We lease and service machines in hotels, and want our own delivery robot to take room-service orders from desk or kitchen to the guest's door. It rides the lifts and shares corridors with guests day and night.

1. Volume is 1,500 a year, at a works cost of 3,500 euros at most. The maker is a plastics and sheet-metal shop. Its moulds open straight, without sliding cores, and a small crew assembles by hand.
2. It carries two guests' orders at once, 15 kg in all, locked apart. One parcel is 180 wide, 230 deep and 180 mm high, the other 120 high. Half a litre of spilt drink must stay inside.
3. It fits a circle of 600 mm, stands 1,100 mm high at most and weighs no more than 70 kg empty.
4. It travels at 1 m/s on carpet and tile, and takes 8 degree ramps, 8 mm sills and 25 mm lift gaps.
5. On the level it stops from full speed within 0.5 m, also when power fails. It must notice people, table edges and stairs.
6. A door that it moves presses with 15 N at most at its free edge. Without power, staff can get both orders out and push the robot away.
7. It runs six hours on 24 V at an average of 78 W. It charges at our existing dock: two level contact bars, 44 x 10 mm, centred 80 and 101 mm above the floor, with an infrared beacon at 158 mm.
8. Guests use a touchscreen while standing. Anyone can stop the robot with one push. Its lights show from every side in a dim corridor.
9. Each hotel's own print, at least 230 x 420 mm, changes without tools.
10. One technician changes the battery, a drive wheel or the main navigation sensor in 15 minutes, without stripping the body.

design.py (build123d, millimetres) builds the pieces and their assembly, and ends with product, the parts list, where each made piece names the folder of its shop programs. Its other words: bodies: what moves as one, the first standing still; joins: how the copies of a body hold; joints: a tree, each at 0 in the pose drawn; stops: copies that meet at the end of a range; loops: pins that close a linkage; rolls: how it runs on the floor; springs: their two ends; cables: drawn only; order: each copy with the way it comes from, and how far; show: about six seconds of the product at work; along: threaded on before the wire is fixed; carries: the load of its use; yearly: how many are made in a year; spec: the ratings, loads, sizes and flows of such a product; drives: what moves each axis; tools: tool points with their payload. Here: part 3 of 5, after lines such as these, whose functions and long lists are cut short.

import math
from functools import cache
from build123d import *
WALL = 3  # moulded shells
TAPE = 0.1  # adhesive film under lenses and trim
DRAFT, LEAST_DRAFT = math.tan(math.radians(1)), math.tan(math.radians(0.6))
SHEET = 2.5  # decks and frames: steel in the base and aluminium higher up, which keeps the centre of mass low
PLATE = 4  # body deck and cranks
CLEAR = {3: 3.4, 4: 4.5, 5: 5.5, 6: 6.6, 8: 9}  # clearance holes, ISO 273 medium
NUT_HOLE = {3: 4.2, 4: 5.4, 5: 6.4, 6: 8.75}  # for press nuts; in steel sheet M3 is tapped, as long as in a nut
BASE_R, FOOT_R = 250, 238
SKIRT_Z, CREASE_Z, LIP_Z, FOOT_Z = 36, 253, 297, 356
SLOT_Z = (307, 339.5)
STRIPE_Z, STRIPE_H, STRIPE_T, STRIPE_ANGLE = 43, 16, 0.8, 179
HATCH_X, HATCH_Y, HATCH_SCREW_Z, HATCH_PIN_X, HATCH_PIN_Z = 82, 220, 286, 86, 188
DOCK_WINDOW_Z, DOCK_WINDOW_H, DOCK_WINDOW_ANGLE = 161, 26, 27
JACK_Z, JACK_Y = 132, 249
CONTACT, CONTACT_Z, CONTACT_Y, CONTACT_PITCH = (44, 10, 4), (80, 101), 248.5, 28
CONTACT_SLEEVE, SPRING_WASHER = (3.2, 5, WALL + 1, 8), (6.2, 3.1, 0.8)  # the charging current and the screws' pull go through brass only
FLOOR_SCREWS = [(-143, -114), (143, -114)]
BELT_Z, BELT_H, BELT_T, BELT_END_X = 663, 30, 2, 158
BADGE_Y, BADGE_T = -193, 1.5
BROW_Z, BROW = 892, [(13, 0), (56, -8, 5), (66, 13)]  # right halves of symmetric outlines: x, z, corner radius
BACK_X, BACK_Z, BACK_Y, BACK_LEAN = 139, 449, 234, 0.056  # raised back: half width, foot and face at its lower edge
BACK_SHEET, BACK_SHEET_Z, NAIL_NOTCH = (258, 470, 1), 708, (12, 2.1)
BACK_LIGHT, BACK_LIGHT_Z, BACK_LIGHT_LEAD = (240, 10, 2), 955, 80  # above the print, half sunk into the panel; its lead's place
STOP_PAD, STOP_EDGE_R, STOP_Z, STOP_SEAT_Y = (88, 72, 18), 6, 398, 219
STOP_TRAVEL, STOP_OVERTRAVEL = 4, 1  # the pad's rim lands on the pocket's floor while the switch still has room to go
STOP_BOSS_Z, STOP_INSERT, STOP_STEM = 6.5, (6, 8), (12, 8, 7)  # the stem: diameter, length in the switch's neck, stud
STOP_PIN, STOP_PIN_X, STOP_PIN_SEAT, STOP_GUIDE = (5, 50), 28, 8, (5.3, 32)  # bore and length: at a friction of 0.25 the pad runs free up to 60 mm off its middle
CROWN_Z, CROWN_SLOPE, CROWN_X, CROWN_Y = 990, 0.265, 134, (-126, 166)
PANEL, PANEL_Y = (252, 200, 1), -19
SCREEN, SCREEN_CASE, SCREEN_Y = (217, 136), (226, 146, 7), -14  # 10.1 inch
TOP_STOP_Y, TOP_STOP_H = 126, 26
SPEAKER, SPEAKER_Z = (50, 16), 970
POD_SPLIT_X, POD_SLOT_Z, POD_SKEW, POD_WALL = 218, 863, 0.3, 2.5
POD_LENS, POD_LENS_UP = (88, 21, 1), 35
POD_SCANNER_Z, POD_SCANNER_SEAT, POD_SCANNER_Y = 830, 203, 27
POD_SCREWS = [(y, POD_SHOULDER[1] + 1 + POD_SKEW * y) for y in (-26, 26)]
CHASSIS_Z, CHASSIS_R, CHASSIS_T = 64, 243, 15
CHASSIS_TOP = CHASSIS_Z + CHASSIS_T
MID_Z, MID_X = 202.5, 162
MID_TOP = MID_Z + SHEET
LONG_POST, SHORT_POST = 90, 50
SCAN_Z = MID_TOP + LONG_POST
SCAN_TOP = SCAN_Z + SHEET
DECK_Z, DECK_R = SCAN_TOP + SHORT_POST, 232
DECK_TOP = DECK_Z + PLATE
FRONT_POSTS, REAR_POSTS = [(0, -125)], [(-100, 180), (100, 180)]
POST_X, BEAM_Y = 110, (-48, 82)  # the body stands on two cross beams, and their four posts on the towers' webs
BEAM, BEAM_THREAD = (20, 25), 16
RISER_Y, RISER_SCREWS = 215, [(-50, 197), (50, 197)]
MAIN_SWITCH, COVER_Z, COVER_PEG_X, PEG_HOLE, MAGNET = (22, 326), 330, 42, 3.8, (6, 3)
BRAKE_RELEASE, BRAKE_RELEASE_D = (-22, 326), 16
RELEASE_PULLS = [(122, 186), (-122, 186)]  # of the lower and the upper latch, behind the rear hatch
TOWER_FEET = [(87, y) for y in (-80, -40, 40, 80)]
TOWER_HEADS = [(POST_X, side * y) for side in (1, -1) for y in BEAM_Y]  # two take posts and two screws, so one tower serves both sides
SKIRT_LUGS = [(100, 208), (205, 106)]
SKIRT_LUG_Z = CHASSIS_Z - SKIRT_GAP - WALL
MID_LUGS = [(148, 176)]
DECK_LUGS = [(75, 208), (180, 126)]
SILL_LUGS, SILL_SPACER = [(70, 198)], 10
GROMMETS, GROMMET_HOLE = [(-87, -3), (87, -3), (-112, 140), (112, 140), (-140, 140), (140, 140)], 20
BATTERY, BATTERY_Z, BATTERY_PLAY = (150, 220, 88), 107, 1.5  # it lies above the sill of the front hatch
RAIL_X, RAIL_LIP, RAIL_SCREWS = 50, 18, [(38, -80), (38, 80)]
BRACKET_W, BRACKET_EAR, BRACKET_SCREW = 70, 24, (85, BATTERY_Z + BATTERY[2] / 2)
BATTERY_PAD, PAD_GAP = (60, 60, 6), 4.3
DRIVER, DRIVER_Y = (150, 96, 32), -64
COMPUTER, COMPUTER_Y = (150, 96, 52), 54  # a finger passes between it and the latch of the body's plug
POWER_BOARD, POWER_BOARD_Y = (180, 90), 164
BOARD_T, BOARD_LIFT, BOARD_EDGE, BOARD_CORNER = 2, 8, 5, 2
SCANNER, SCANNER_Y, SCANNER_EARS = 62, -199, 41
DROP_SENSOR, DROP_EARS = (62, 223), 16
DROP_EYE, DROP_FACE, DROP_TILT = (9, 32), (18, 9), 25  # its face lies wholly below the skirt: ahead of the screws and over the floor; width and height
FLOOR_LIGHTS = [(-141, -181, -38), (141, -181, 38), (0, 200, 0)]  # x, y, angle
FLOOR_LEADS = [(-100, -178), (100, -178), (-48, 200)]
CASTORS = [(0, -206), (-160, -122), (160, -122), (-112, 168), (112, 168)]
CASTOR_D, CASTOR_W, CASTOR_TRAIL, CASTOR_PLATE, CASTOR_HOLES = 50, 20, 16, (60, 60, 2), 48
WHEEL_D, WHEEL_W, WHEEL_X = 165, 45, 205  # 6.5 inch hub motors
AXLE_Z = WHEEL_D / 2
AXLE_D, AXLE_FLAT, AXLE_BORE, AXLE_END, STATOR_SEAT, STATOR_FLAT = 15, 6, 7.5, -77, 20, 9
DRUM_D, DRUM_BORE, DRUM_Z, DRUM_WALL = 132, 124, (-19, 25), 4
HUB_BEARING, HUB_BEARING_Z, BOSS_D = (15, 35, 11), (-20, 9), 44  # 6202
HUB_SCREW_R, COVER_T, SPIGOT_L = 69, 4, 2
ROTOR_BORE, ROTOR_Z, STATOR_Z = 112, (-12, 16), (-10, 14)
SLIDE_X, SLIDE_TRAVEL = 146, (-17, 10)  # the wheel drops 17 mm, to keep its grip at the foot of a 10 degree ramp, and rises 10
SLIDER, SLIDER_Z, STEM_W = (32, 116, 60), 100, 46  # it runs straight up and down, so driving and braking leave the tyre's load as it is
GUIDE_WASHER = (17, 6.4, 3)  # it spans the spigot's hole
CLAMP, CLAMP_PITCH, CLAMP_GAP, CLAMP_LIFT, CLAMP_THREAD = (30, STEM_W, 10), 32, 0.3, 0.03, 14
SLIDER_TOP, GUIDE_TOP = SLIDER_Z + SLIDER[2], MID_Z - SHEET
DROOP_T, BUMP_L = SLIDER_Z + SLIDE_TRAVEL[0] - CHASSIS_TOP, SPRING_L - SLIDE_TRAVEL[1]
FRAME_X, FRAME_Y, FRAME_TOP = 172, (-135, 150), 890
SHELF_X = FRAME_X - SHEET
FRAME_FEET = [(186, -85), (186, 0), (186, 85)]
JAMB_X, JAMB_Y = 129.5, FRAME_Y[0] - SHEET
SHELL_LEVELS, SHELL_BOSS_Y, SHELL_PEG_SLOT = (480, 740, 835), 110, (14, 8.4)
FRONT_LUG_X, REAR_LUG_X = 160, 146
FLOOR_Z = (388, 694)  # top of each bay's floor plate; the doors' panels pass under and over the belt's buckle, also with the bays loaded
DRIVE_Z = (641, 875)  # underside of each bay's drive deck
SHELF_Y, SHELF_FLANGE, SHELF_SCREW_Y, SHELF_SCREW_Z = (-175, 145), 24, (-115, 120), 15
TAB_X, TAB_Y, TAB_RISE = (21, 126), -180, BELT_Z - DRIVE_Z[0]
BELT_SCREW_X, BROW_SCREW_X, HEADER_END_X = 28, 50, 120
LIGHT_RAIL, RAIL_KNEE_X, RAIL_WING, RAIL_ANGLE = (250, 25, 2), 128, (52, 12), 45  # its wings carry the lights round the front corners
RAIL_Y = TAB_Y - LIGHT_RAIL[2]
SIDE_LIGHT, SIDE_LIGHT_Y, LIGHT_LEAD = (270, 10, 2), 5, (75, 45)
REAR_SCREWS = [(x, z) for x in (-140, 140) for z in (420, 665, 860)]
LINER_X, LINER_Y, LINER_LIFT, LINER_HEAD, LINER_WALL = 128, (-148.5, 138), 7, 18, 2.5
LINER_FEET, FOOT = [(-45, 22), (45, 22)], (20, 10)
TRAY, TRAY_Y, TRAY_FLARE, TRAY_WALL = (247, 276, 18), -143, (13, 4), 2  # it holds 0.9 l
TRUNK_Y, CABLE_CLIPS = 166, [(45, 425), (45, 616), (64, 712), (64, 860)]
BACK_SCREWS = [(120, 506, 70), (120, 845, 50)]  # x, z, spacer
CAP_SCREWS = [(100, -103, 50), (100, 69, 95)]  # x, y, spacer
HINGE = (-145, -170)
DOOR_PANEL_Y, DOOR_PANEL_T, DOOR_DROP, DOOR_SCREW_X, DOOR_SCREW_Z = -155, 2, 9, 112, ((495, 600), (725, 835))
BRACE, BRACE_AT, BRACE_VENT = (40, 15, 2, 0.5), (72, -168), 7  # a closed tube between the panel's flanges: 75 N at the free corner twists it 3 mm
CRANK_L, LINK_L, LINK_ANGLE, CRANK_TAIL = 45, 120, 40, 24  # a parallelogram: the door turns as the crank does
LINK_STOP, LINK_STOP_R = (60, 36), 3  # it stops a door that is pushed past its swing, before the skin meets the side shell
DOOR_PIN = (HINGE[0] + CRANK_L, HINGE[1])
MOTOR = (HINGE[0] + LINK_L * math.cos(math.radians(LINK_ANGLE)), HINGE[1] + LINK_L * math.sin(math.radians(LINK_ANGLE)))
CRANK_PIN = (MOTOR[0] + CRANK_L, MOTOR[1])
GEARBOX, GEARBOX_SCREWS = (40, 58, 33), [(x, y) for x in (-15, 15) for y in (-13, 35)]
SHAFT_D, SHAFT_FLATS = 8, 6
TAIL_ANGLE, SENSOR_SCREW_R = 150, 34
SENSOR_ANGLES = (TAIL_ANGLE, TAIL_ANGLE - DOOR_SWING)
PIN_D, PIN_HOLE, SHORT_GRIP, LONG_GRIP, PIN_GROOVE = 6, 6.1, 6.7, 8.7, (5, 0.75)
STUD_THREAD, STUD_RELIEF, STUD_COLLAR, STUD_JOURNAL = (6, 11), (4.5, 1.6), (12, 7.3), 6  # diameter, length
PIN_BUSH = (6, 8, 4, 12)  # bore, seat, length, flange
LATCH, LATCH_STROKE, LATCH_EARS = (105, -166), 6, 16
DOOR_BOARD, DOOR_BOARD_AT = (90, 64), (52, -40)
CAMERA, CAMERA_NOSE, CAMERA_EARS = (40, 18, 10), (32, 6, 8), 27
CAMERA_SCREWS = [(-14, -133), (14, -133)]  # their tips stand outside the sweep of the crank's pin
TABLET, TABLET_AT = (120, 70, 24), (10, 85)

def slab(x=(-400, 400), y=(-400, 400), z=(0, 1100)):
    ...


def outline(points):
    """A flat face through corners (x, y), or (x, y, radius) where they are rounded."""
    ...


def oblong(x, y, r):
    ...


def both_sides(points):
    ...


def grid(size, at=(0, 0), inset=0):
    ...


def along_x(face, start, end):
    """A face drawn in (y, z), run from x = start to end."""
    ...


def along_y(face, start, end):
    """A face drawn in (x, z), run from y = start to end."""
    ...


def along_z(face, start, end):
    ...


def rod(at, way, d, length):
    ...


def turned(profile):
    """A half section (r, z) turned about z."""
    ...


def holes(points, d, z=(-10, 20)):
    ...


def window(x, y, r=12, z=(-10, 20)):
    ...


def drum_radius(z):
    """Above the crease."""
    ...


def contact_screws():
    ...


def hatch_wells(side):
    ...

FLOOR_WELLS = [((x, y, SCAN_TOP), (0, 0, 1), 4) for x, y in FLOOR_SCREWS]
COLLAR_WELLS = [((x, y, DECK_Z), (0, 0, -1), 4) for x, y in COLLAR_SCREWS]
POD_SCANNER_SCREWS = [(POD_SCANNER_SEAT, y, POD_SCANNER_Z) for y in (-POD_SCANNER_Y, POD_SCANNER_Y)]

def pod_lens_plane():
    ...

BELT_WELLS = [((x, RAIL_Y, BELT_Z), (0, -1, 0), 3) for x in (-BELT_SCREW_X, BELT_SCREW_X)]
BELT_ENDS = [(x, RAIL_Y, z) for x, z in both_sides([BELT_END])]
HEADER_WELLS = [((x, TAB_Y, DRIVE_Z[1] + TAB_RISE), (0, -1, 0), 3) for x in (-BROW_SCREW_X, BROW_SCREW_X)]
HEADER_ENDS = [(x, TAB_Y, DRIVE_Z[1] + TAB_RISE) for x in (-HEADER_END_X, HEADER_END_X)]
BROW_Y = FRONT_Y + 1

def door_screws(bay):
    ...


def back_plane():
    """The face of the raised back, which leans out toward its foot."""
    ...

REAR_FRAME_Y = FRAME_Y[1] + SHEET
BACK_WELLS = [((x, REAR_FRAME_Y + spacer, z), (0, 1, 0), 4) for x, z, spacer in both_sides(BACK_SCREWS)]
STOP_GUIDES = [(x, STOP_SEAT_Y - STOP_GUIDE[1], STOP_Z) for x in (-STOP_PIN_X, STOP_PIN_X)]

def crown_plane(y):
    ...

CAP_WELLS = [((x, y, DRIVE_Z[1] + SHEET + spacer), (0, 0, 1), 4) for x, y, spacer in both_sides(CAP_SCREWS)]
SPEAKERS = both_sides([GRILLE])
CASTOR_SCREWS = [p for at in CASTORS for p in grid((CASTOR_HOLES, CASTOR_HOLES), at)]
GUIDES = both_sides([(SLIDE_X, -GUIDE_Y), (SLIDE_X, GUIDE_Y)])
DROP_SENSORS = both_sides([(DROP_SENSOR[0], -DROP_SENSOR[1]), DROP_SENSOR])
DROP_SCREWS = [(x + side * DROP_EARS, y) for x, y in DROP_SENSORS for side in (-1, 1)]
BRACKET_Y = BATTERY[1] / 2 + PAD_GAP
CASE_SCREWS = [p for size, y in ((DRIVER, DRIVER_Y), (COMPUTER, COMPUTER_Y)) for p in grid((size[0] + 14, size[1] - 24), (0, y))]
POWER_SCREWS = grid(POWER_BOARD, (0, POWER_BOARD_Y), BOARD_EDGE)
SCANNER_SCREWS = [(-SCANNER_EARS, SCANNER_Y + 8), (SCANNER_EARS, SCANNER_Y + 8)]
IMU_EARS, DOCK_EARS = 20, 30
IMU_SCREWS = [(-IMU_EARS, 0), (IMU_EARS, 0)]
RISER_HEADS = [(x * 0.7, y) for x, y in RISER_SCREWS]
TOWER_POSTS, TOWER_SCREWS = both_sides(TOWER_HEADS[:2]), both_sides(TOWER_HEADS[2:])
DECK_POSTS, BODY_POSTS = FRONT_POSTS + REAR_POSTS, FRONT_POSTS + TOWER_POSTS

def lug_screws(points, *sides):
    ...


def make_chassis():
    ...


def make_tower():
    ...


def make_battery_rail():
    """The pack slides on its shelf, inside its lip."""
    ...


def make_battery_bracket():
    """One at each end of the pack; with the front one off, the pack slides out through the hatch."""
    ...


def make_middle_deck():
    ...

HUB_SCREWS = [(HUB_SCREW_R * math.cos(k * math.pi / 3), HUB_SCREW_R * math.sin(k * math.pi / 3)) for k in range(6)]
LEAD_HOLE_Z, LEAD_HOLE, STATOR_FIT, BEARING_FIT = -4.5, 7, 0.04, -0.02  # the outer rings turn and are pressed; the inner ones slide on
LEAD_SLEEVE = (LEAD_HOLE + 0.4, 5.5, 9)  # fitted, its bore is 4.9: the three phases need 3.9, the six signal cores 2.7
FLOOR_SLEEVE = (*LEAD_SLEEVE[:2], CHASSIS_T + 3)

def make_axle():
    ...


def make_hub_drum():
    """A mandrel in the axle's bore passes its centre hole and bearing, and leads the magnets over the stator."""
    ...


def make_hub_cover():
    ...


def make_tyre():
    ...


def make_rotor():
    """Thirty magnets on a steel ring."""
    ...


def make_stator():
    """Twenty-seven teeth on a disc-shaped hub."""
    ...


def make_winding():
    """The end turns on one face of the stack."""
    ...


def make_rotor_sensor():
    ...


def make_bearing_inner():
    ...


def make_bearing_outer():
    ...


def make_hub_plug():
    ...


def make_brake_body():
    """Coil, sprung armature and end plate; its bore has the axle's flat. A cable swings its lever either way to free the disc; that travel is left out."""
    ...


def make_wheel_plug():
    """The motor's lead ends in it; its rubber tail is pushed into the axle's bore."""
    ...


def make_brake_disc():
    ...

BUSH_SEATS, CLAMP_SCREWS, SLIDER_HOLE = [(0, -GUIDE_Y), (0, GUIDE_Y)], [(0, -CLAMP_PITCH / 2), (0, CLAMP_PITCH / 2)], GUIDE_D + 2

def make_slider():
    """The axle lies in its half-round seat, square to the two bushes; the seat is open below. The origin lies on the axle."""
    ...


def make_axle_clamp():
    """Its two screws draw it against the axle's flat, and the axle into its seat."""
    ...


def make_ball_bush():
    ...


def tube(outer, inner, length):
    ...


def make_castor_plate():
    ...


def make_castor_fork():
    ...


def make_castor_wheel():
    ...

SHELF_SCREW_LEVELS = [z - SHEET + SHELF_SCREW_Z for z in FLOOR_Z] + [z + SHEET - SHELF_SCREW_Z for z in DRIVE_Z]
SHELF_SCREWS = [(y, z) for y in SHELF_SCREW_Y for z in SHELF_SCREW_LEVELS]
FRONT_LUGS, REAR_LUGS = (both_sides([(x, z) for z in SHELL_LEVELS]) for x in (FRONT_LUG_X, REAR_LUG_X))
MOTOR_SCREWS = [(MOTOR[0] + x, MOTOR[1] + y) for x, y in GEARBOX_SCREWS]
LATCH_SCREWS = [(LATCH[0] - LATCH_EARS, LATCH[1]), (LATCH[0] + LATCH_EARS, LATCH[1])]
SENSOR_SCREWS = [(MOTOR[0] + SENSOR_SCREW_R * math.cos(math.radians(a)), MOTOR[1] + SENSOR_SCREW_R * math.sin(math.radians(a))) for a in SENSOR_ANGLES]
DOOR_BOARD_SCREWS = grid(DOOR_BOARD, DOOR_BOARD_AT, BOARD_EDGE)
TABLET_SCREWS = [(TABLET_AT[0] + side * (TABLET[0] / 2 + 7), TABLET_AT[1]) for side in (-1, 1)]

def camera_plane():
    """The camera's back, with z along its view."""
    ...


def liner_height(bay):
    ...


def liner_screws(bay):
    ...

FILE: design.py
def shaft_section(play=0.0):
    with BuildSketch() as flats:
        Circle(SHAFT_D / 2 + play)
        Rectangle(2 * SHAFT_D, SHAFT_FLATS + 2 * play, mode=Mode.INTERSECT)
    return flats.sketch


def make_crank():
    with BuildPart() as crank:
        extrude(oblong((-9, CRANK_L + 8), (-8, 8), 7.5), PLATE)
        extrude(Rot(Z=TAIL_ANGLE) * oblong((-1, CRANK_TAIL + 3), (-5, 5), 4), PLATE)  # the tail passes under the two end switches
        extrude(shaft_section(0.1), PLATE, mode=Mode.SUBTRACT)
        add(holes([(CRANK_L, 0)], PIN_HOLE), mode=Mode.SUBTRACT)
    return crank.part


def make_link():
    """Its broad middle lands on the hinge stud's collar; it goes in either way round."""
    with BuildPart() as link:
        with BuildSketch() as plan:
            SlotCenterToCenter(LINK_L, 15)
            RectangleRounded(*LINK_STOP, LINK_STOP_R)
            fillet(plan.vertices().sort_by_distance((0, 0))[:4], LINK_STOP_R)
            with GridLocations(LINK_L, 0, 2, 1):
                Circle(PIN_BUSH[1] / 2, mode=Mode.SUBTRACT)
        extrude(amount=SHEET)
    return link.part


PIN_HEAD, PIN_TIP, PIN_SHANK = (10, 1.8), 2.5, PIN_D - 0.05


def pin(grip):
    r, groove, tip = PIN_SHANK / 2, PIN_GROOVE[0] / 2, -grip - PIN_TIP
    with BuildPart() as piece:
        add(turned([(0, PIN_HEAD[1]), (PIN_HEAD[0] / 2, PIN_HEAD[1]), (PIN_HEAD[0] / 2, 0), (r, 0), (r, -grip), (groove, -grip), (groove, -grip - PIN_GROOVE[1]),
                    (r, -grip - PIN_GROOVE[1]), (r, tip + 0.4), (r - 0.4, tip), (0, tip)]))
    return piece.part


def make_short_pin():
    return pin(SHORT_GRIP)


def make_long_pin():
    return pin(LONG_GRIP)


STUD_TIP = -STUD_COLLAR[1] - STUD_JOURNAL


def stud_ends():
    """The hinge stud's outline (r, z) from each end to its collar, before the thread's relief is cut."""
    (thread_d, length), (collar_d, collar), r = STUD_THREAD, STUD_COLLAR, PIN_SHANK / 2
    return ([(thread_d / 2 - 0.7, length), (thread_d / 2, length - 0.7), (thread_d / 2, 0), (collar_d / 2, 0)],
            [(r - 0.5, STUD_TIP), (r, STUD_TIP + 0.5), (r, -collar), (collar_d / 2, -collar)])


def make_hinge_stud():
    """The door's upper pin. Its collar is drawn up against the drive deck."""
    threaded, journal = stud_ends()
    with BuildPart() as stud:
        add(turned([(0, STUD_THREAD[1]), *threaded, *journal[::-1], (0, STUD_TIP)]))
        add(tube(STUD_COLLAR[0], *STUD_RELIEF), mode=Mode.SUBTRACT)
    return stud.part


def board(size):
    with BuildPart() as bare:
        with BuildSketch():
            RectangleRounded(*size, BOARD_CORNER)
            with Locations(*grid(size, inset=BOARD_EDGE)):
                Circle(1.6, mode=Mode.SUBTRACT)
        extrude(amount=BOARD_T)
    return bare.part


def make_power_board():
    return board(POWER_BOARD)


def make_door_board():
    return board(DOOR_BOARD)


# ================================================================ bought units unless said
def case(size, ears, thread, sockets=(), ear_t=2):
    """A housing that stands on z = 0, with screw ears at (x, y) and sockets (x, y, z, length, width, height)."""
    with BuildPart() as unit:
        with BuildSketch():
            RectangleRounded(*size[:2], 3)
        extrude(amount=size[2])
        with BuildSketch():
            for x, y in ears:
                with Locations((x / 2, y)):
                    RectangleRounded(abs(x) + 2 * thread + 3, 2 * thread + 3, 3)
        extrude(amount=ear_t)
        for socket in sockets:
            with Locations(socket[:3]):
                Box(*socket[3:])
        add(holes(ears, CLEAR[thread]), mode=Mode.SUBTRACT)
    return unit.part


def finned(size, sockets):
    with BuildPart() as unit:
        add(case(size, grid((size[0] + 14, size[1] - 24)), 4, sockets))
        with Locations((0, 0, size[2])):
            with GridLocations(10, 0, 13, 1):
                Box(6, size[1] + 2, 12, mode=Mode.SUBTRACT)
    return unit.part


def make_wheel_driver():
    return finned(DRIVER, [(side * 77, y, 14, 6, 16, 10) for side in (-1, 1) for y in (-12, 12)])


def make_computer():
    return finned(COMPUTER, [(side * 77, y, 26, 6, 10, 12) for side in (-1, 1) for y in (-21, -7, 7, 21)])


def make_screen_computer():
    return case(TABLET, [(x - TABLET_AT[0], 0) for x, _ in TABLET_SCREWS], 3, [(x, y, 12, 14, 6, 8) for x in (-48, -24, 0, 24, 48) for y in (-36, 36)])


def make_imu():
    return case((30, 24, 10), IMU_SCREWS, 3, [(0, 13, 5, 10, 5, 6)])


def make_camera():
    """Its back lies on z = 0."""
    (width, height, depth), nose = CAMERA, CAMERA_NOSE
    lens_y, face = (height - nose[1]) / 2, depth + nose[2]
    with BuildPart() as camera:
        add(case(CAMERA, [(-CAMERA_EARS, 0), (CAMERA_EARS, 0)], 3, [(0, -2, -2.5, 10, 6, 5), (0, lens_y, face - nose[2] / 2, *nose)]))
        add(holes([(x, lens_y) for x in (-12, 0, 12)], 4.5, (face - 0.5, face)), mode=Mode.SUBTRACT)
    return camera.part


def make_drop_sensor():
    """It hangs from z = 0 and looks out below the skirt, down toward -y; its lead leaves upward."""
    (ahead, height), (width, face) = DROP_EYE, DROP_FACE
    top, low = (Vector(-ahead, height - CHASSIS_Z) + Vector(0, way * face / 2).rotate(Axis.Z, DROP_TILT) for way in (1, -1))
    with BuildPart() as sensor:
        add(along_x(outline([(-ahead, 0), (ahead, 0), (ahead, low.Y), (low.X, low.Y), (top.X, top.Y), (-ahead, top.Y + 4)]), -width / 2, width / 2))
        add([window((-DROP_EARS - 5, DROP_EARS + 5), (-5, 5), 3, (-2, 0)), rod((0, 0, 0), (0, 0, 1), 7, CHASSIS_T + 2)])
        add(holes([(-DROP_EARS, 0), (DROP_EARS, 0)], CLEAR[4]), mode=Mode.SUBTRACT)
    return sensor.part


def make_dock_sensor():
    with BuildPart() as sensor:
        add(case((46, 14, 12), [(-DOCK_EARS, 0), (DOCK_EARS, 0)], 3, [(0, 8, 6, 10, 4, 6)]))
        add(holes([(-14, 0), (0, 0), (14, 0)], 6, (11, 15)))
    return sensor.part


def make_scanner():
    """Its black foot and head show in the slot. Its ears lie under the deck, so it drops out behind the front hatch."""
    half = SCANNER / 2
    with BuildPart() as scanner:
        add(case((SCANNER, SCANNER, SLOT_Z[0] + 1 - SCAN_Z + 2), [(x, y - SCANNER_Y) for x, y in SCANNER_SCREWS], 4))
        add(window((-half, half), (-half, half), 3, (-23.5, 0)))
        add(turned([(0, 0), (25, 0), (25, 20.5), (22, 21.5), (20, 42.5, 2), (0, 42.5)]))
        add(slab((-8, 8), (half, half + 5), (-18, -8)))
    return scanner.part


def make_pod_scanner():
    """Its head shows in the pod's slot."""
    with BuildPart() as scanner:
        add(slab((-19, 19), (-19, 19), (-16, 10)))
        add(window((-POD_SCANNER_Y - 5, POD_SCANNER_Y + 5), (-6, 6), 3, (-2.5, 0)))
        add(turned([(0, 0), (17, 0), (17, 27, 1.5), (0, 27)]))
        add(holes([(-POD_SCANNER_Y, 0), (POD_SCANNER_Y, 0)], CLEAR[4]), mode=Mode.SUBTRACT)
    return scanner.part


def block(*size):
    with BuildPart() as piece:
        Box(*size, align=(Align.CENTER, Align.CENTER, Align.MIN))
    return piece.part


def make_battery():
    with BuildPart() as pack:
        Box(*BATTERY, align=(Align.CENTER, Align.CENTER, Align.MIN))
        fillet(pack.edges(), 4)
        add([slab(x, (-BATTERY[1] / 2 - 8, -BATTERY[1] / 2), (65, 75)) for x in ((37, 55), (-60, -48))])  # XT60 and data sockets, toward the front hatch
    return pack.part


def make_screen():
    """Its glass lies flush in the top panel."""
    with BuildPart() as screen:
        add(slab((-SCREEN_CASE[0] / 2, SCREEN_CASE[0] / 2), (-SCREEN_CASE[1] / 2, SCREEN_CASE[1] / 2), (-SCREEN_CASE[2], 0)))
        add(window((-SCREEN[0] / 2, SCREEN[0] / 2), (-SCREEN[1] / 2, SCREEN[1] / 2), 1, (0, PANEL[2])))
    return screen.part


def make_speaker():
    r, depth = SPEAKER[0] / 2, SPEAKER[1]
    with BuildPart() as speaker:
        add(turned([(0, -depth), (13, -depth), (13, -8), (r - 3.5, -2), (r, -2), (r, 0), (r - 4.5, 0), (7, -5), (0, -4)]))
    return speaker.part


def make_stop_body():
    bore, floor = STOP_STEM[0] / 2 + 0.05, -STOP_STEM[1] - STOP_TRAVEL - STOP_OVERTRAVEL
    with BuildPart() as body:
        add(turned([(bore, 4), (14, 4), (14, 0), (11, 0), (11, -14), (0, -14), (0, floor), (bore, floor)]))
        add(window((-7.5, 7.5), (-7.5, 7.5), 2, (-42, -14)))
    return body.part


STOP_SHOULDER = STOP_TRAVEL + STOP_BOSS_Z


def make_stop_stem():
    d, inside, stud = STOP_STEM
    with BuildPart() as stem:
        add([rod((0, 0, -inside), (0, 0, 1), d, inside + STOP_SHOULDER), rod((0, 0, STOP_SHOULDER), (0, 0, 1), STOP_INSERT[0], stud)])
    return stem.part


def make_top_stop():
    """A push latches its head and a twist frees it; that travel is left out."""
    with BuildPart() as switch:
        add(turned([(0, -14), (11, -14), (11, 0), (14, 0), (14, 10), (20, 13), (20, TOP_STOP_H - 2, 4), (0, TOP_STOP_H)]))
        add(window((-7.5, 7.5), (-7.5, 7.5), 2, (-42, -14)))
    return switch.part


def make_main_switch():
    with BuildPart() as switch:
        add([slab((-9.5, 9.5), (-6.35, 6.35), (-11, 0)), slab((-10.5, 10.5), (-7.5, 7.5), (0, 2)), slab((-3.9, 3.9), (-2.4, 2.4), (-17.1, -11))])
        add(along_y(outline([(-8.3, 2), (8.3, 2), (8.3, 5.1), (-8.3, 3)]), -5, 5))
    return switch.part


def make_brake_release():
    """A quarter turn of its handle pulls both brakes' cables and opens its contact; the turn is left out."""
    r = BRAKE_RELEASE_D / 2
    with BuildPart() as release:
        add(turned([(0, 7), (r, 7), (r + 1, 6), (r + 1, 0), (r, 0), (r, -16), (r - 1, -16), (r - 1, -28), (0, -28)]))
        add(window((-3, 3), (-15, 15), 2, (7, 17)))
    return release.part


def make_release_pull():
    """The sleeve of a latch's release cable, with its knob below; the knob's 8 mm pull is left out."""
    with BuildPart() as pull:
        add([turned([(0, 10), (3, 10), (3, 0), (2, 0), (2, -14), (8, -16), (8, -22, 2), (0, -22)]), hexagon(10, -4, 0)])
    return pull.part


def make_jack():
    with BuildPart() as jack:
        add(turned([(2.8, 2), (5, 2), (5, 0), (4, 0), (4, -8), (3.25, -8), (3.25, -13), (0, -13), (0, -7), (2.8, -7)]))
    return jack.part


def make_gearmotor():
    """Its face lies on z = 0, the shaft's bush points down and the motor to +y."""
    width, length, height = GEARBOX
    with BuildPart() as motor:
        add(window((-width / 2, width / 2), (-18, length - 18), 4, (0, height)))
        add([rod((0, length - 18, height / 2), (0, 1, 0), 31.5, 52), rod((0, 0, -1), (0, 0, 1), 13, 1), slab((-6, 6), (length + 34, length + 40), (12, 20))])
        add(holes(GEARBOX_SCREWS, 4, (-1, 6)) + holes([(0, 0)], SHAFT_D + 0.1, (-2, 10)), mode=Mode.SUBTRACT)
    return motor.part


SHAFT_END = DOOR_DROP + SHEET + PLATE - 0.4


def make_gearmotor_shaft():
    with BuildPart() as shaft:
        add(rod((0, 0, -SHAFT_END), (0, 0, 1), SHAFT_D, SHAFT_END + 9.9))
        add([slab(y=sorted((side * SHAFT_FLATS / 2, side * SHAFT_D)), z=(-20, -DOOR_DROP - SHEET)) for side in (-1, 1)], mode=Mode.SUBTRACT)
        add(holes([(0, 0)], 4, (-SHAFT_END - 1, -SHAFT_END + 10)), mode=Mode.SUBTRACT)
    return shaft.part

def make_latch_coil():
    with BuildPart() as coil:
        add([rod((0, 0, 0), (0, 0, 1), 18, 27), window((-LATCH_EARS - 4.5, LATCH_EARS + 4.5), (-6, 6), 4, (0, 2))])
        add(holes([(-LATCH_EARS, 0), (LATCH_EARS, 0)], CLEAR[3]) + holes([(0, 0)], 6.1, (-1, 10)) + holes([(0, 0)], 9.2, (10, 12 + LATCH_STROKE)), mode=Mode.SUBTRACT)
    return coil.part


def make_latch_bolt():
    tip = -SHEET - DOOR_DROP - 4
    with BuildPart() as bolt:
        add(turned([(0, tip), (2.2, tip), (3, tip + 1.2), (3, 10), (4.5, 10), (4.5, 12), (0, 12)]))
    return bolt.part


def make_end_switch():
    """An inductive switch that is set by turning it about its screw; its face looks down at the -x end, 1.6 over the crank's tail."""
    with BuildPart() as switch:
        add(slab((-14, 6), (-4, 4), (-7.4, 0)))
        add(holes([(0, 0)], CLEAR[3]) + holes([(0, 0)], 6.2, (-8, -5)), mode=Mode.SUBTRACT)
    return switch.part


def make_cable_clip():
    middle = TRUNK_Y - REAR_FRAME_Y
    with BuildPart() as clip:
        add([slab((-12, 12), (-10, 10), (0, 2)), slab((-10, 10), (-4, 4), (0, middle + 4.7))])
        add(along_y(oblong((-8.5, 8.5), (middle - 3.2, middle + 3.2), 2), -5, 5), mode=Mode.SUBTRACT)
    return clip.part


def make_liner_foot():
    with BuildPart() as foot:
        add(turned([(0, 0), (FOOT[0] / 2, 0), (0.42 * FOOT[0], -FOOT[1]), (0, -FOOT[1])]))
    return foot.part


def make_grommet():
    r = GROMMET_HOLE / 2
    with BuildPart() as grommet:
        add(turned([(r - 2.5, -2), (r - 0.2, -2), (r + 0.8, 0), (r, 0), (r, SHEET), (r + 2.5, SHEET), (r + 2.5, SHEET + 2), (r - 2.5, SHEET + 2)]))
    return grommet.part


# ================================================================ standard parts
def hexagon(flats, low, high):
    return along_z(Face(Wire.make_polygon([Vector(flats / math.sqrt(3), 0).rotate(Axis.Z, 60 * k) for k in range(6)])), low, high)


@cache
def button_screw(d, length):
    """ISO 7380."""
    r, height = 0.95 * d, 0.55 * d
    with BuildPart() as screw:
        add(turned([(0, -length), (0.39 * d, -length), (d / 2, 0.12 * d - length), (d / 2, 0), (r, 0), (r, 0.15 * height), (0.78 * r, 0.65 * height), (0.45 * r, height), (0, height)]))
        add(hexagon(0.63 * d, 0.35 * height, height), mode=Mode.SUBTRACT)
    return screw.part


@cache
def cap_screw(d, length):
    """ISO 4762."""
    r = {5: 4.25, 6: 5}[d]
    with BuildPart() as screw:
        add(turned([(0, -length), (d / 2 - 0.6, -length), (d / 2, 0.6 - length), (d / 2, 0), (r, 0), (r, 0.9 * d), (r - 0.5, d), (0, d)]))
        add(hexagon(d - 1, 0.45 * d, d), mode=Mode.SUBTRACT)
    return screw.part


@cache
def tapping_screw(length):
    with BuildPart() as screw:
        add(turned([(0, -length), (0.4, -length), (1.95, 3.1 - length), (1.95, 0), (3.7, 0), (3.7, 1.9), (2.45, 3.2), (0, 3.2)]))
        add([slab((-2, 2), (-0.4, 0.4), (1.5, 4)), slab((-0.4, 0.4), (-2, 2), (1.5, 4))], mode=Mode.SUBTRACT)
    return screw.part


@cache
def nut(d, flats, height, collar=0.0):
    with BuildPart() as piece:
        add(hexagon(flats, 0, height))
        if collar:
            add(rod((0, 0, height), (0, 0, 1), 0.92 * flats, collar))
        add(holes([(0, 0)], d, (-1, 20)), mode=Mode.SUBTRACT)
    return piece.part


def press_nut(d):
    """Its body stands on the sheet's far face."""
    body, height = {3: (6.3, 1.5), 4: (7.9, 2), 5: (8.7, 2), 6: (11, 4)}[d]
    with BuildPart() as piece:
        add(turned([(d / 2, -0.9), (NUT_HOLE[d] / 2, -0.9), (NUT_HOLE[d] / 2, 0), (body / 2, 0), (body / 2, height), (d / 2, height)]))
    return piece.part


SPACER = {3: (5.5, 6, 6), 4: (7, 8, 8), 6: (10, 10, 14)}  # across flats, stud, depth of the tapped end


@cache
def spacer(d, length):
    """A hexagon spacer that stands on z = 0 with its stud below."""
    flats, stud, depth = SPACER[d]
    with BuildPart() as piece:
        add([hexagon(flats, 0, length), rod((0, 0, -stud), (0, 0, 1), d, stud)])
        add(holes([(0, 0)], d, (length - depth, length + 1)), mode=Mode.SUBTRACT)
    return piece.part


def post(d, length):
    """A hexagon spacer that is tapped at both ends."""
    flats, _, depth = SPACER[d]
    with BuildPart() as piece:
        add(hexagon(flats, 0, length))
        add(holes([(0, 0)], d, (-1, depth)) + holes([(0, 0)], d, (length - depth, length + 1)), mode=Mode.SUBTRACT)
    return piece.part


def bush(bore, seat, length, collar):
    """The flange stands on z = 0, the sleeve goes down."""
    with BuildPart() as piece:
        add(turned([(bore / 2 + 0.015, 1 - length), (seat / 2, 1 - length), (seat / 2, 0), (collar / 2, 0), (collar / 2, 1), (bore / 2 + 0.015, 1)]))
    return piece.part


def disc(d, height):
    with BuildPart() as piece:
        Cylinder(d / 2, height, align=(Align.CENTER, Align.CENTER, Align.MIN))
    return piece.part


def insert(d, length):
    with BuildPart() as piece:
        add(turned([(d / 2, 0), (d / 2 + 0.5, 0), (d / 2 + 0.5, -length), (d / 2, -length)]))
    return piece.part


def dowel(d, length):
    """ISO 2338."""
    with BuildPart() as piece:
        Cylinder(d / 2, length, align=(Align.CENTER, Align.CENTER, Align.MIN))
        chamfer(piece.edges().filter_by(GeomType.CIRCLE), 0.5)
    return piece.part


def make_clip():
    """DIN 6799, for a 5 mm groove."""
    with BuildPart() as clip:
        add(tube(11, PIN_GROOVE[0], 0.7))
        add(along_z(outline([(0, -2.05), (6, -2.4), (6, 2.4), (0, 2.05)]), -1, 2), mode=Mode.SUBTRACT)
    return clip.part


# ================================================================ where every copy stands
UP, DOWN, LEFT, RIGHT, FRONT, BACK = (0, 0, 1), (0, 0, -1), (-1, 0, 0), (1, 0, 0), (0, -1, 0), (0, 1, 0)
HERE = [Location()]
SIDES = (-1, 1)


def facing(at, way):
    """A place whose z points along way; on upright faces its y points up."""
    return Plane(at, RIGHT if way[2] else Vector(UP).cross(Vector(way)), way).location


def standing(points, z, way=UP):
    return [facing((p[0], p[1], z), way) for p in points]


def in_wells(wells):
    return [facing(Vector(at) + Vector(way) * WALL, way) for at, way, _ in wells]


def in_each_bay(points, lift, way=UP):
    return [place for z in DRIVE_Z for place in standing(points, z + lift, way)]


HUBS = [facing((side * WHEEL_X, 0, AXLE_Z), (side, 0, 0)) * Rot(Z=180) for side in SIDES]
HANDED = [Rot(Z=180), Location()]
TRAILING = [Pos(x, y, CHASSIS_Z) * Rot(Z=90) for x, y in CASTORS]
LINK_Z = -DOOR_DROP + 1
PIN_Z = LINK_Z + PIN_BUSH[2] - 0.8
POD_LENS_PLACE = pod_lens_plane().offset(TAPE)
SHORT_PINS = [place for z, floor in zip(DRIVE_Z, FLOOR_Z) for place in standing([DOOR_PIN], z + PIN_Z) + standing([HINGE], floor + 1 + DOOR_PANEL_T)]
LONG_PINS = in_each_bay([CRANK_PIN], PIN_Z)
DOCK_SENSOR = facing((0, HATCH_Y, DOCK_WINDOW_Z - 3), BACK)
POD_LAMP_Z = 897
SKIRT_SCREWS = lug_screws(SKIRT_LUGS, -1, 1)
UPPER_LUGS = standing(lug_screws(MID_LUGS, -1), MID_TOP + WALL) + standing(lug_screws(DECK_LUGS, 1), DECK_TOP + WALL)


def over_well(x, side):
    """On the hatch's face, over a screw."""
    r = drum_radius(HATCH_SCREW_Z)
    at = Vector(x, side * math.sqrt(r * r - x * x), HATCH_SCREW_Z)
    return Plane(at, z_dir=(at.X / r, at.Y / r, (BASE_R - FOOT_R) / (FOOT_Z - CREASE_Z))).offset(TAPE).location


def on_liner(x, y, floor):
    """On a liner's underside, which rises to the back with its draft."""
    return Pos(x, y, floor + LINER_LIFT + (y - LINER_Y[0]) * DRAFT) * Rot(X=math.degrees(math.atan(DRAFT)))


def under_sheet(screws):
    """On the back sheet's inner face, over the screws."""
    return [back_plane().offset(-BACK_SHEET[2]).location * Pos(-x, (z - BACK_Z) * math.hypot(1, BACK_LEAN) + BACK_LEAN * BACK_SHEET[2]) * Rot(X=180) for x, z, _ in both_sides(screws)]


def nuts(d, sheet, points, way):
    return [(d, sheet, at, way) for at in points]


def level(points, z):
    return [(p[0], p[1], z) for p in points]


# thread, the sheet that it is pressed into, its place on that sheet's far face, and the way that it stands out
PRESS_NUTS = [
    *nuts(5, "Riser-1", level(RISER_SCREWS, SCAN_TOP + SHEET), UP),
    *nuts(5, "Riser-1", level(RISER_HEADS, DECK_Z - SHEET), DOWN),
    *nuts(4, "Middle deck-1", level(CASE_SCREWS + lug_screws(MID_LUGS, -1), MID_Z), DOWN),
    *nuts(4, "Scanner deck-1", level(FLOOR_SCREWS, SCAN_Z), DOWN),
    *nuts(4, "Scanner deck-1", level(SCANNER_SCREWS, SCAN_TOP), UP),
    *nuts(3, "Scanner deck-1", level(IMU_SCREWS, SCAN_Z), DOWN),
    *nuts(3, "Drive deck-2", level(CAMERA_SCREWS + TABLET_SCREWS, DRIVE_Z[1]), DOWN),
    *nuts(4, "Rear frame-1", [(x, FRAME_Y[1], z) for x, z, _ in both_sides(BACK_SCREWS)], FRONT),
]
for k, (side, frame) in enumerate(zip(SIDES, ("Left frame-1", "Right frame-1")), 1):
    PRESS_NUTS += nuts(6, f"Tower-{k}", [(side * x, y, MID_Z - SHEET) for x, y in TOWER_HEADS], DOWN)
    PRESS_NUTS += nuts(4, "Scanner deck-1", [(x, side * (HATCH_Y - SHEET), HATCH_SCREW_Z) for x in (-HATCH_X, HATCH_X)], (0, -side, 0))
    PRESS_NUTS += nuts(4, frame, [(x, FRAME_Y[1] - SHEET, z) for x, z in REAR_SCREWS + REAR_LUGS if side * x > 0], FRONT)
    PRESS_NUTS += nuts(4, frame, [(side * FRONT_LUG_X, FRAME_Y[0], z) for z in SHELL_LEVELS], BACK)
    for end in SIDES:
        PRESS_NUTS += nuts(4, f"Tower-{k}", [(side * BRACKET_SCREW[0], end * (BRACKET_Y - SHEET), BRACKET_SCREW[1])], (0, -end, 0))
    for sheet, z in zip(("Bay floor-1", "Bay floor-2", "Drive deck-1", "Drive deck-2"), SHELF_SCREW_LEVELS):
        PRESS_NUTS += nuts(4, sheet, [(side * (SHELF_X - SHEET), y, z) for y in SHELF_SCREW_Y], (-side, 0, 0))
for sheet, z, x in zip(("Drive deck-1", "Drive deck-2"), DRIVE_Z, (BELT_SCREW_X, BROW_SCREW_X)):
    PRESS_NUTS += nuts(3, sheet, level(LATCH_SCREWS + DOOR_BOARD_SCREWS, z), DOWN) + nuts(3, sheet, level(SENSOR_SCREWS, z + SHEET), UP)
    PRESS_NUTS += nuts(3, sheet, both_sides([(x, TAB_Y + SHEET, z + TAB_RISE)]), BACK)

PLACES = {
    "Chassis": [Pos(Z=CHASSIS_Z)],
    "Castor plate": TRAILING,
    "Castor fork": TRAILING,
    "Castor wheel": [at * facing((-CASTOR_TRAIL, 0, CASTOR_D / 2 - CHASSIS_Z), BACK) for at in TRAILING],
    "Castor screw": standing(CASTOR_SCREWS, CHASSIS_Z - CASTOR_PLATE[2], DOWN),
    "Floor light": [Pos(x, y, CHASSIS_Z) * Rot(Z=turn) * Rot(X=180) for x, y, turn in FLOOR_LIGHTS],
    "Floor sleeve": standing(FLOOR_LEADS, CHASSIS_Z - 1.5),
    "Drop sensor": [Pos(x, y, CHASSIS_Z) * HANDED[y < 0] for x, y in DROP_SENSORS],
    "Drop sensor screw": standing(DROP_SCREWS, CHASSIS_Z - 2, DOWN),
    "Tower": [Pos(Z=CHASSIS_TOP) * turn for turn in HANDED],
    "Tower screw": standing(both_sides(TOWER_FEET), CHASSIS_TOP + SHEET),
    "Battery rail": [Pos(Z=CHASSIS_TOP) * turn for turn in HANDED],
    "Rail screw": standing(both_sides(RAIL_SCREWS), CHASSIS_TOP + SHEET),
    "Battery": [Pos(Z=BATTERY_Z)],
    "Battery bracket": HANDED,
    "Battery pad": [turn * facing((0, BRACKET_Y, BRACKET_SCREW[1]), FRONT) for turn in HANDED],
    "Bracket screw": [turn * facing((x, BRACKET_Y + SHEET, z), BACK) for turn in HANDED for x, z in both_sides([BRACKET_SCREW])],
    **{f"M{size} press nut": [facing(at, way) for d, _, at, way in PRESS_NUTS if d == size] for size in NUT_HOLE},
    "Middle deck": [Pos(Z=MID_Z)],
    "Middle deck screw": standing(TOWER_SCREWS, MID_TOP),
    "Tower post": standing(TOWER_POSTS, MID_TOP),
    "Grommet": standing(GROMMETS, MID_Z),
    "Long post": standing(DECK_POSTS, MID_TOP),
    "Post foot screw": standing(DECK_POSTS, MID_Z, DOWN),
    "Axle": HUBS,
    "Lead sleeve": [hub * facing((0, side * AXLE_BORE / 2, LEAD_HOLE_Z), (0, side, 0)) for hub in HUBS for side in SIDES],
    "Wheel plug": [hub * Pos(Z=AXLE_END) for hub in HUBS],
    "Stator": HUBS,
    "Winding": [hub * face for hub in HUBS for face in (Location(), Pos(Z=sum(STATOR_Z)) * Rot(X=180))],
    "Rotor sensor": HUBS,
    "Hub drum": HUBS,
    "Rotor": HUBS,
    "Hub cover": HUBS,
    "Tyre": HUBS,
    "Bearing inner": [hub * Pos(Z=z) for hub in HUBS for z in HUB_BEARING_Z],
    "Bearing outer": [hub * Pos(Z=z) for hub in HUBS for z in HUB_BEARING_Z],
    "Hub screw": [hub * at for hub in HUBS for at in standing(HUB_SCREWS, DRUM_Z[0] - COVER_T, DOWN)],
    "Hub plug": [hub * Pos(Z=DRUM_Z[1]) for hub in HUBS],
    "Brake body": HUBS,
    "Brake disc": HUBS,
    "Slider": [turn * Pos(SLIDE_X, 0, AXLE_Z) for turn in HANDED],
    "Ball bush": standing(GUIDES, SLIDER_Z),
    "Axle clamp": standing(both_sides([(SLIDE_X, 0)]), AXLE_Z - AXLE_FLAT, DOWN),
    "Clamp screw": standing(both_sides([(SLIDE_X, y) for _, y in CLAMP_SCREWS]), AXLE_Z - AXLE_FLAT - CLAMP[2], DOWN),
    "Guide post": standing(GUIDES, CHASSIS_TOP),
    "Guide washer": standing(GUIDES, CHASSIS_Z, DOWN),
    "Guide foot screw": standing(GUIDES, CHASSIS_Z - GUIDE_WASHER[2], DOWN),
    "Guide head screw": standing(GUIDES, MID_Z),
    "Wheel spring": standing(GUIDES, SLIDER_TOP),
    "Bump stop": standing(GUIDES, GUIDE_TOP - BUMP_L),
    "Droop stop": standing(GUIDES, CHASSIS_TOP),
    "Wheel driver": [Pos(0, DRIVER_Y, MID_TOP)],
    "Computer": [Pos(0, COMPUTER_Y, MID_TOP)],
    "Case screw": standing(CASE_SCREWS, MID_TOP + 2),
    "Board spacer": standing(POWER_SCREWS, MID_TOP) + in_each_bay(DOOR_BOARD_SCREWS, SHEET),
    "Power board": [Pos(0, POWER_BOARD_Y, MID_TOP + BOARD_LIFT)],
    "Door board": in_each_bay([DOOR_BOARD_AT], SHEET + BOARD_LIFT),
    "Board screw": standing(POWER_SCREWS, MID_TOP + BOARD_LIFT + BOARD_T) + in_each_bay(DOOR_BOARD_SCREWS, SHEET + BOARD_LIFT + BOARD_T),
    "Dock sensor": [DOCK_SENSOR],
    "Dock sensor screw": [DOCK_SENSOR * Pos(x, 0, 2) for x in (-DOCK_EARS, DOCK_EARS)],
    "Front shell": HERE,
    "Rear shell": HERE,
    "Rub strip": [Pos(Z=STRIPE_Z) * Rot(Z=90 * side) for side in SIDES],
    "Skirt washer": standing(SKIRT_SCREWS, CHASSIS_Z, DOWN),
    "Skirt sleeve": standing(SKIRT_SCREWS, SKIRT_LUG_Z, DOWN),
    "Skirt screw": standing(SKIRT_SCREWS, SKIRT_LUG_Z - 1, DOWN),
    "Lug sleeve": UPPER_LUGS,
    "Lug screw": [at * Pos(Z=1) for at in UPPER_LUGS],
    "Charge contact": [facing((0, CONTACT_Y, z), BACK) for z in CONTACT_Z],
    "Contact sleeve": [facing(at, FRONT) for at in contact_screws()],
    "Contact washer": [facing(at, FRONT) * Pos(Z=1) for at in contact_screws()],
    "Contact screw": [facing(at, FRONT) * Pos(Z=1 + SPRING_WASHER[2]) for at in contact_screws()],
    "Front hatch": HERE,
    "Rear hatch": HERE,
    "Switch cover": HERE,
    "Magnet": [facing((0, RISER_Y, COVER_Z), BACK)],
    "Hatch screw": in_wells(hatch_wells(-1) + hatch_wells(1)),
    "Screw cap": [over_well(x, side) for side in SIDES for x in (-HATCH_X, HATCH_X)],
    "Dock window": [Pos(Z=DOCK_WINDOW_Z - DOCK_WINDOW_H / 2) * Rot(Z=90)],
    "Charge jack": [facing((0, JACK_Y, JACK_Z), BACK)],
    "Jack nut": [facing((0, JACK_Y - WALL, JACK_Z), FRONT)],
    "Scanner deck": [Pos(Z=SCAN_Z)],
    "Riser": [Pos(Z=SCAN_TOP)],
    "Riser screw": standing(RISER_SCREWS, SCAN_Z, DOWN) + standing(RISER_HEADS, DECK_TOP),
    "Main switch": [facing((MAIN_SWITCH[0], RISER_Y, MAIN_SWITCH[1]), BACK)],
    "Brake release": [facing((BRAKE_RELEASE[0], RISER_Y, BRAKE_RELEASE[1]), BACK)],
    "Brake release nut": [facing((BRAKE_RELEASE[0], RISER_Y - SHEET, BRAKE_RELEASE[1]), FRONT)],
    "Release pull": standing(RELEASE_PULLS, SCAN_Z),
    "Release nut": standing(RELEASE_PULLS, SCAN_TOP),
    "Short post": standing(BODY_POSTS, SCAN_TOP),
    "Post screw": standing(REAR_POSTS, SCAN_TOP) + standing(FRONT_POSTS, DECK_TOP),
    "Scanner": [Pos(0, SCANNER_Y, SCAN_Z - 2)],
    "Scanner screw": standing(SCANNER_SCREWS, SCAN_Z - 2, DOWN),
    "Inertial sensor": [Pos(Z=SCAN_TOP)],
    "Inertial sensor screw": standing(IMU_SCREWS, SCAN_TOP + 2),
    "Slot floor": HERE,
    "Slot floor screw": in_wells(FLOOR_WELLS),
    "Collar": HERE,
    "Collar screw": in_wells(COLLAR_WELLS),
    "Body deck": [Pos(Z=DECK_Z)],
    "Cross beam": [Pos(0, y, DECK_TOP) for y in BEAM_Y],
    "Beam screw": standing(TOWER_POSTS, DECK_TOP + BEAM[1]),
    "Beam end screw": [facing((side * FRAME_X, y, DECK_TOP + BEAM[1] / 2), (side, 0, 0)) for side in SIDES for y in BEAM_Y],
    "Sill spacer": standing(lug_screws(SILL_LUGS, -1), DECK_TOP),
    "Sill": HERE,
    "Sill screw": standing(lug_screws(SILL_LUGS, -1), DECK_TOP + SILL_SPACER + WALL),
    "Left frame": [Pos(Z=DECK_TOP)],
    "Right frame": [Pos(Z=DECK_TOP)],
    "Frame screw": standing(both_sides(FRAME_FEET), DECK_TOP + SHEET),
    "Bay floor": [Pos(Z=z - SHEET) for z in FLOOR_Z],
    "Drive deck": [Pos(Z=z) for z in DRIVE_Z],
    "Shelf screw": [facing((side * FRAME_X, y, z), (side, 0, 0)) for side in SIDES for y, z in SHELF_SCREWS],
    "Gearmotor": in_each_bay([MOTOR], SHEET),
    "Gearmotor shaft": in_each_bay([MOTOR], SHEET),
    "Gearmotor screw": in_each_bay(MOTOR_SCREWS, 0, DOWN),
    "Crank": in_each_bay([MOTOR], -DOOR_DROP - PLATE),
    "Crank washer": in_each_bay([MOTOR], -DOOR_DROP - PLATE, DOWN),
    "Crank screw": in_each_bay([MOTOR], -DOOR_DROP - PLATE - 0.8, DOWN),
    "Link": [Pos((DOOR_PIN[0] + CRANK_PIN[0]) / 2, (DOOR_PIN[1] + CRANK_PIN[1]) / 2, z + LINK_Z) * Rot(Z=LINK_ANGLE) for z in DRIVE_Z],
    "Link bush": in_each_bay([DOOR_PIN, CRANK_PIN], LINK_Z, DOWN),
    "Hinge bush": [place for z, floor in zip(DRIVE_Z, FLOOR_Z) for place in standing([HINGE], floor) + standing([HINGE], z - DOOR_DROP)],
    "Hinge stud": in_each_bay([HINGE], 0),
    "Hinge nut": in_each_bay([HINGE], SHEET),
    "Short pin": SHORT_PINS,
    "Long pin": LONG_PINS,
    "Clip": [at * Pos(Z=-grip - 0.72) * Rot(Z=180) for pins, grip in ((SHORT_PINS, SHORT_GRIP), (LONG_PINS, LONG_GRIP)) for at in pins],
    "End switch": [Pos(x, y, z) * Rot(Z=turn) for z in DRIVE_Z for (x, y), turn in zip(SENSOR_SCREWS, SENSOR_ANGLES)],
    "End switch screw": in_each_bay(SENSOR_SCREWS, -5, DOWN),
    "Latch coil": in_each_bay([LATCH], SHEET),
    "Latch bolt": in_each_bay([LATCH], SHEET),
    "Latch screw": in_each_bay(LATCH_SCREWS, SHEET + 2),
    "Lower panel": [Pos(Z=FLOOR_Z[0] + 1)],
    "Upper panel": [Pos(Z=FLOOR_Z[1] + 1)],
    "Lower brace": standing([BRACE_AT], FLOOR_Z[0] + 1 + DOOR_PANEL_T),
    "Upper brace": standing([BRACE_AT], FLOOR_Z[1] + 1 + DOOR_PANEL_T),
    "Lower seal": [facing((0, DOOR_PANEL_Y, FLOOR_Z[0] + LINER_LIFT + liner_height(0) / 2), BACK)],
    "Upper seal": [facing((0, DOOR_PANEL_Y, FLOOR_Z[1] + LINER_LIFT + liner_height(1) / 2), BACK)],
    "Lower door": HERE,
    "Upper door": HERE,
    "Door screw": [facing((x, DOOR_PANEL_Y, z), BACK) for bay in (0, 1) for x, z in door_screws(bay)],
    "Camera bracket": HERE,
    "Camera": [camera_plane().location],
    "Camera screw": [camera_plane().location * Pos(x, 0, 2) for x in (-CAMERA_EARS, CAMERA_EARS)],
    "Screen computer": [Pos(*TABLET_AT, DRIVE_Z[1] + SHEET)],
    "Head screw": standing(CAMERA_SCREWS, DRIVE_Z[1] + 2 * SHEET) + standing(TABLET_SCREWS, DRIVE_Z[1] + SHEET + 2),
    "Left shell": HERE,
    "Right shell": HERE,
    "Shell screw": [facing((x, JAMB_Y - WALL, z), FRONT) for x, z in FRONT_LUGS] + [facing((x, FRAME_Y[1] + WALL, z), BACK) for x, z in REAR_LUGS],
    "Left hood": HERE,
    "Right hood": HERE,
    "Hood screw": [facing((side * (POD_SPLIT_X - WALL), y, z), (-side, 0, 0)) for side in SIDES for y, z in POD_SCREWS],
    "Pod lens": [Plane((-POD_LENS_PLACE.origin.X, *tuple(POD_LENS_PLACE.origin)[1:]), POD_LENS_PLACE.x_dir, POD_LENS_PLACE.z_dir.rotate(Axis.X, 180)).offset(-POD_LENS[2]).location, POD_LENS_PLACE.location],
    "Pod lamp": [facing((side * POD_SPLIT_X, 0, POD_LAMP_Z), (side, 0, 0)) * Rot(Z=side * math.degrees(math.atan(POD_SKEW))) for side in SIDES],
    "Pod scanner": [facing((side * POD_SCANNER_SEAT, 0, POD_SCANNER_Z), (side, 0, 0)) for side in SIDES],
    "Pod scanner screw": [facing((side * (x - 2.5), y, z), (-side, 0, 0)) for side in SIDES for x, y, z in POD_SCANNER_SCREWS],
    "Left belt": HERE,
    "Right belt": HERE,
    "Side light": [facing((side * FRAME_X, SIDE_LIGHT_Y, BELT_Z), (side, 0, 0)) for side in SIDES],
    "Front belt": HERE,
    "Belt insert": [facing(at, BACK) for at in BELT_ENDS],
    "Belt end screw": [facing(at, BACK) * Pos(Z=LIGHT_RAIL[2] + SHEET) for at in BELT_ENDS],
    "Light rail": [Pos(Z=BELT_Z)],
    "Front light": [Pos(Z=BELT_Z) * Rot(Y=turn) for turn in (180, 0)],
    "Badge light": [facing((0, RAIL_Y, BELT_Z), FRONT)],
    "Light sleeve": [facing((side * FRAME_X, LIGHT_LEAD[1], BELT_Z), (-side, 0, 0)) for side in SIDES] + [facing((k * LIGHT_LEAD[0], RAIL_Y, BELT_Z), BACK) for k in (-1, 0, 1)],
    "Badge": [facing((0, BADGE_Y - TAPE, BELT_Z), FRONT)],
    "Header": HERE,
    "Header insert": [facing(at, BACK) for at in HEADER_ENDS],
    "Header screw": [facing(at, BACK) * Pos(Z=SHEET) for at in HEADER_ENDS],
    "Brow": [facing((0, BROW_Y - TAPE, BROW_Z), FRONT)],
    "Face screw": in_wells(BELT_WELLS + HEADER_WELLS),
    "Lower liner": [Pos(Z=FLOOR_Z[0])],
    "Upper liner": [Pos(Z=FLOOR_Z[1])],
    "Liner foot": [on_liner(x, y, z) for z in FLOOR_Z for x, y in LINER_FEET],
    "Drip tray": [on_liner(0, TRAY_Y, z + LINER_WALL) for z in FLOOR_Z],
    "Tray mat": [on_liner(0, TRAY_Y, z + LINER_WALL) * Pos(0, TRAY[1] / 2, TRAY_WALL) for z in FLOOR_Z],
    "Cable clip": [facing((x, REAR_FRAME_Y, z), BACK) for x, z in CABLE_CLIPS],
    "Rear frame": [facing((0, REAR_FRAME_Y, 0), FRONT)],
    "Rear frame screw": [facing((x, REAR_FRAME_Y, z), BACK) for x, z in REAR_SCREWS],
    "Liner screw": [facing((x, REAR_FRAME_Y, z), BACK) for x, z in liner_screws(0) + liner_screws(1)],
    "Low back spacer": [facing((x, REAR_FRAME_Y, z), BACK) for x, z, _ in both_sides(BACK_SCREWS[:1])],
    "High back spacer": [facing((x, REAR_FRAME_Y, z), BACK) for x, z, _ in both_sides(BACK_SCREWS[1:])],
    "Back panel": HERE,
    "Back screw": in_wells(BACK_WELLS),
    "Back light": [back_plane().offset(-BACK_LIGHT[2] / 2).location * Pos(Y=BACK_LIGHT_Z - BACK_Z)],
    "Back sheet": [back_plane().offset(-BACK_SHEET[2]).location * Pos(Y=BACK_SHEET_Z - BACK_Z)],
    "Low sheet magnet": under_sheet(BACK_SCREWS[:1]),
    "High sheet magnet": under_sheet(BACK_SCREWS[1:]),
    "Stop body": [facing((0, STOP_SEAT_Y, STOP_Z), BACK)],
    "Stop stem": [facing((0, STOP_SEAT_Y, STOP_Z), BACK)],
    "Stop nut": [facing((0, STOP_SEAT_Y - WALL, STOP_Z), FRONT), facing((0, TOP_STOP_Y, CROWN_Z - WALL), DOWN)],
    "Top stop": standing([(0, TOP_STOP_Y)], CROWN_Z),
    "Stop pad": [facing((0, STOP_SEAT_Y + STOP_TRAVEL, STOP_Z), BACK)],
    "Stop insert": [facing((0, STOP_SEAT_Y + STOP_SHOULDER, STOP_Z), FRONT)],
    "Stop pin": [facing((x, STOP_SEAT_Y + STOP_SHOULDER + STOP_PIN_SEAT, z), FRONT) for x, _, z in STOP_GUIDES],
    "Front cap spacer": standing(both_sides(CAP_SCREWS[:1]), DRIVE_Z[1] + SHEET),
    "Rear cap spacer": standing(both_sides(CAP_SCREWS[1:]), DRIVE_Z[1] + SHEET),
    "Cap foot screw": standing(both_sides(CAP_SCREWS), DRIVE_Z[1], DOWN),
    "Top cap": HERE,
    "Cap screw": in_wells(CAP_WELLS),
    "Speaker": standing(SPEAKERS, SPEAKER_Z),
    "Aerial": standing([(-45, 145), (45, 145)], CROWN_Z - WALL, DOWN),
    "Top panel": [crown_plane(PANEL_Y).offset(-PANEL[2]).location],
    "Screen": [crown_plane(SCREEN_Y).offset(-PANEL[2]).location],
}


def placed(name, piece):
    return [at * piece for at in PLACES[name]]


if __name__ == "__main__":
    assembly = Compound(children=[
        *placed("Chassis", make_chassis()),  # Chassis
        *placed("Castor plate", make_castor_plate()),  # Castor plate
        *placed("Castor fork", make_castor_fork()),  # Castor fork
        *placed("Castor wheel", make_castor_wheel()),  # Castor wheel
        *placed("Castor screw", button_screw(6, 8)),  # Castor screw
        *placed("Floor light", block(60, 10, 3)),  # Floor light
        *placed("Floor sleeve", tube(*FLOOR_SLEEVE)),  # Floor sleeve
        *placed("Drop sensor", make_drop_sensor()),  # Drop sensor
        *placed("Drop sensor screw", button_screw(4, 8)),  # Drop sensor screw
        *placed("Tower", make_tower()),  # Tower
        *placed("Tower screw", cap_screw(5, 8)),  # Tower screw
        *placed("Battery rail", make_battery_rail()),  # Battery rail

        *placed("Rail screw", cap_screw(5, 8)),  # Rail screw
        *placed("Battery", make_battery()),  # Battery
        *placed("Battery bracket", make_battery_bracket()),  # Battery bracket
        *placed("Battery pad", block(*BATTERY_PAD)),  # Battery pad
        *placed("Bracket screw", button_screw(4, 8)),  # Bracket screw
        *placed("M3 press nut", press_nut(3)),  # M3 press nut
        *placed("M4 press nut", press_nut(4)),  # M4 press nut
        *placed("M5 press nut", press_nut(5)),  # M5 press nut
        *placed("M6 press nut", press_nut(6)),  # M6 press nut
        *placed("Middle deck", make_middle_deck()),  # Middle deck
        *placed("Middle deck screw", button_screw(6, 12)),  # Middle deck screw
        *placed("Tower post", spacer(6, LONG_POST)),  # Tower post
        *placed("Grommet", make_grommet()),  # Grommet
        *placed("Long post", post(6, LONG_POST)),  # Long post
        *placed("Post foot screw", button_screw(6, 12)),  # Post foot screw
        *placed("Axle", make_axle()),  # Axle
        *placed("Lead sleeve", tube(*LEAD_SLEEVE)),  # Lead sleeve
        *placed("Wheel plug", make_wheel_plug()),  # Wheel plug
        *placed("Stator", make_stator()),  # Stator
        *placed("Winding", make_winding()),  # Winding
        *placed("Rotor sensor", make_rotor_sensor()),  # Rotor sensor
        *placed("Hub drum", make_hub_drum()),  # Hub drum
        *placed("Rotor", make_rotor()),  # Rotor
        *placed("Hub cover", make_hub_cover()),  # Hub cover
        *placed("Tyre", make_tyre()),  # Tyre
        *placed("Bearing inner", make_bearing_inner()),  # Bearing inner
        *placed("Bearing outer", make_bearing_outer()),  # Bearing outer
        *placed("Hub screw", button_screw(4, 10)),  # Hub screw
        *placed("Hub plug", make_hub_plug()),  # Hub plug
        *placed("Brake body", make_brake_body()),  # Brake body
        *placed("Brake disc", make_brake_disc()),  # Brake disc
        *placed("Slider", make_slider()),  # Slider
        *placed("Ball bush", make_ball_bush()),  # Ball bush
        *placed("Axle clamp", make_axle_clamp()),  # Axle clamp
        *placed("Clamp screw", cap_screw(6, 20)),  # Clamp screw
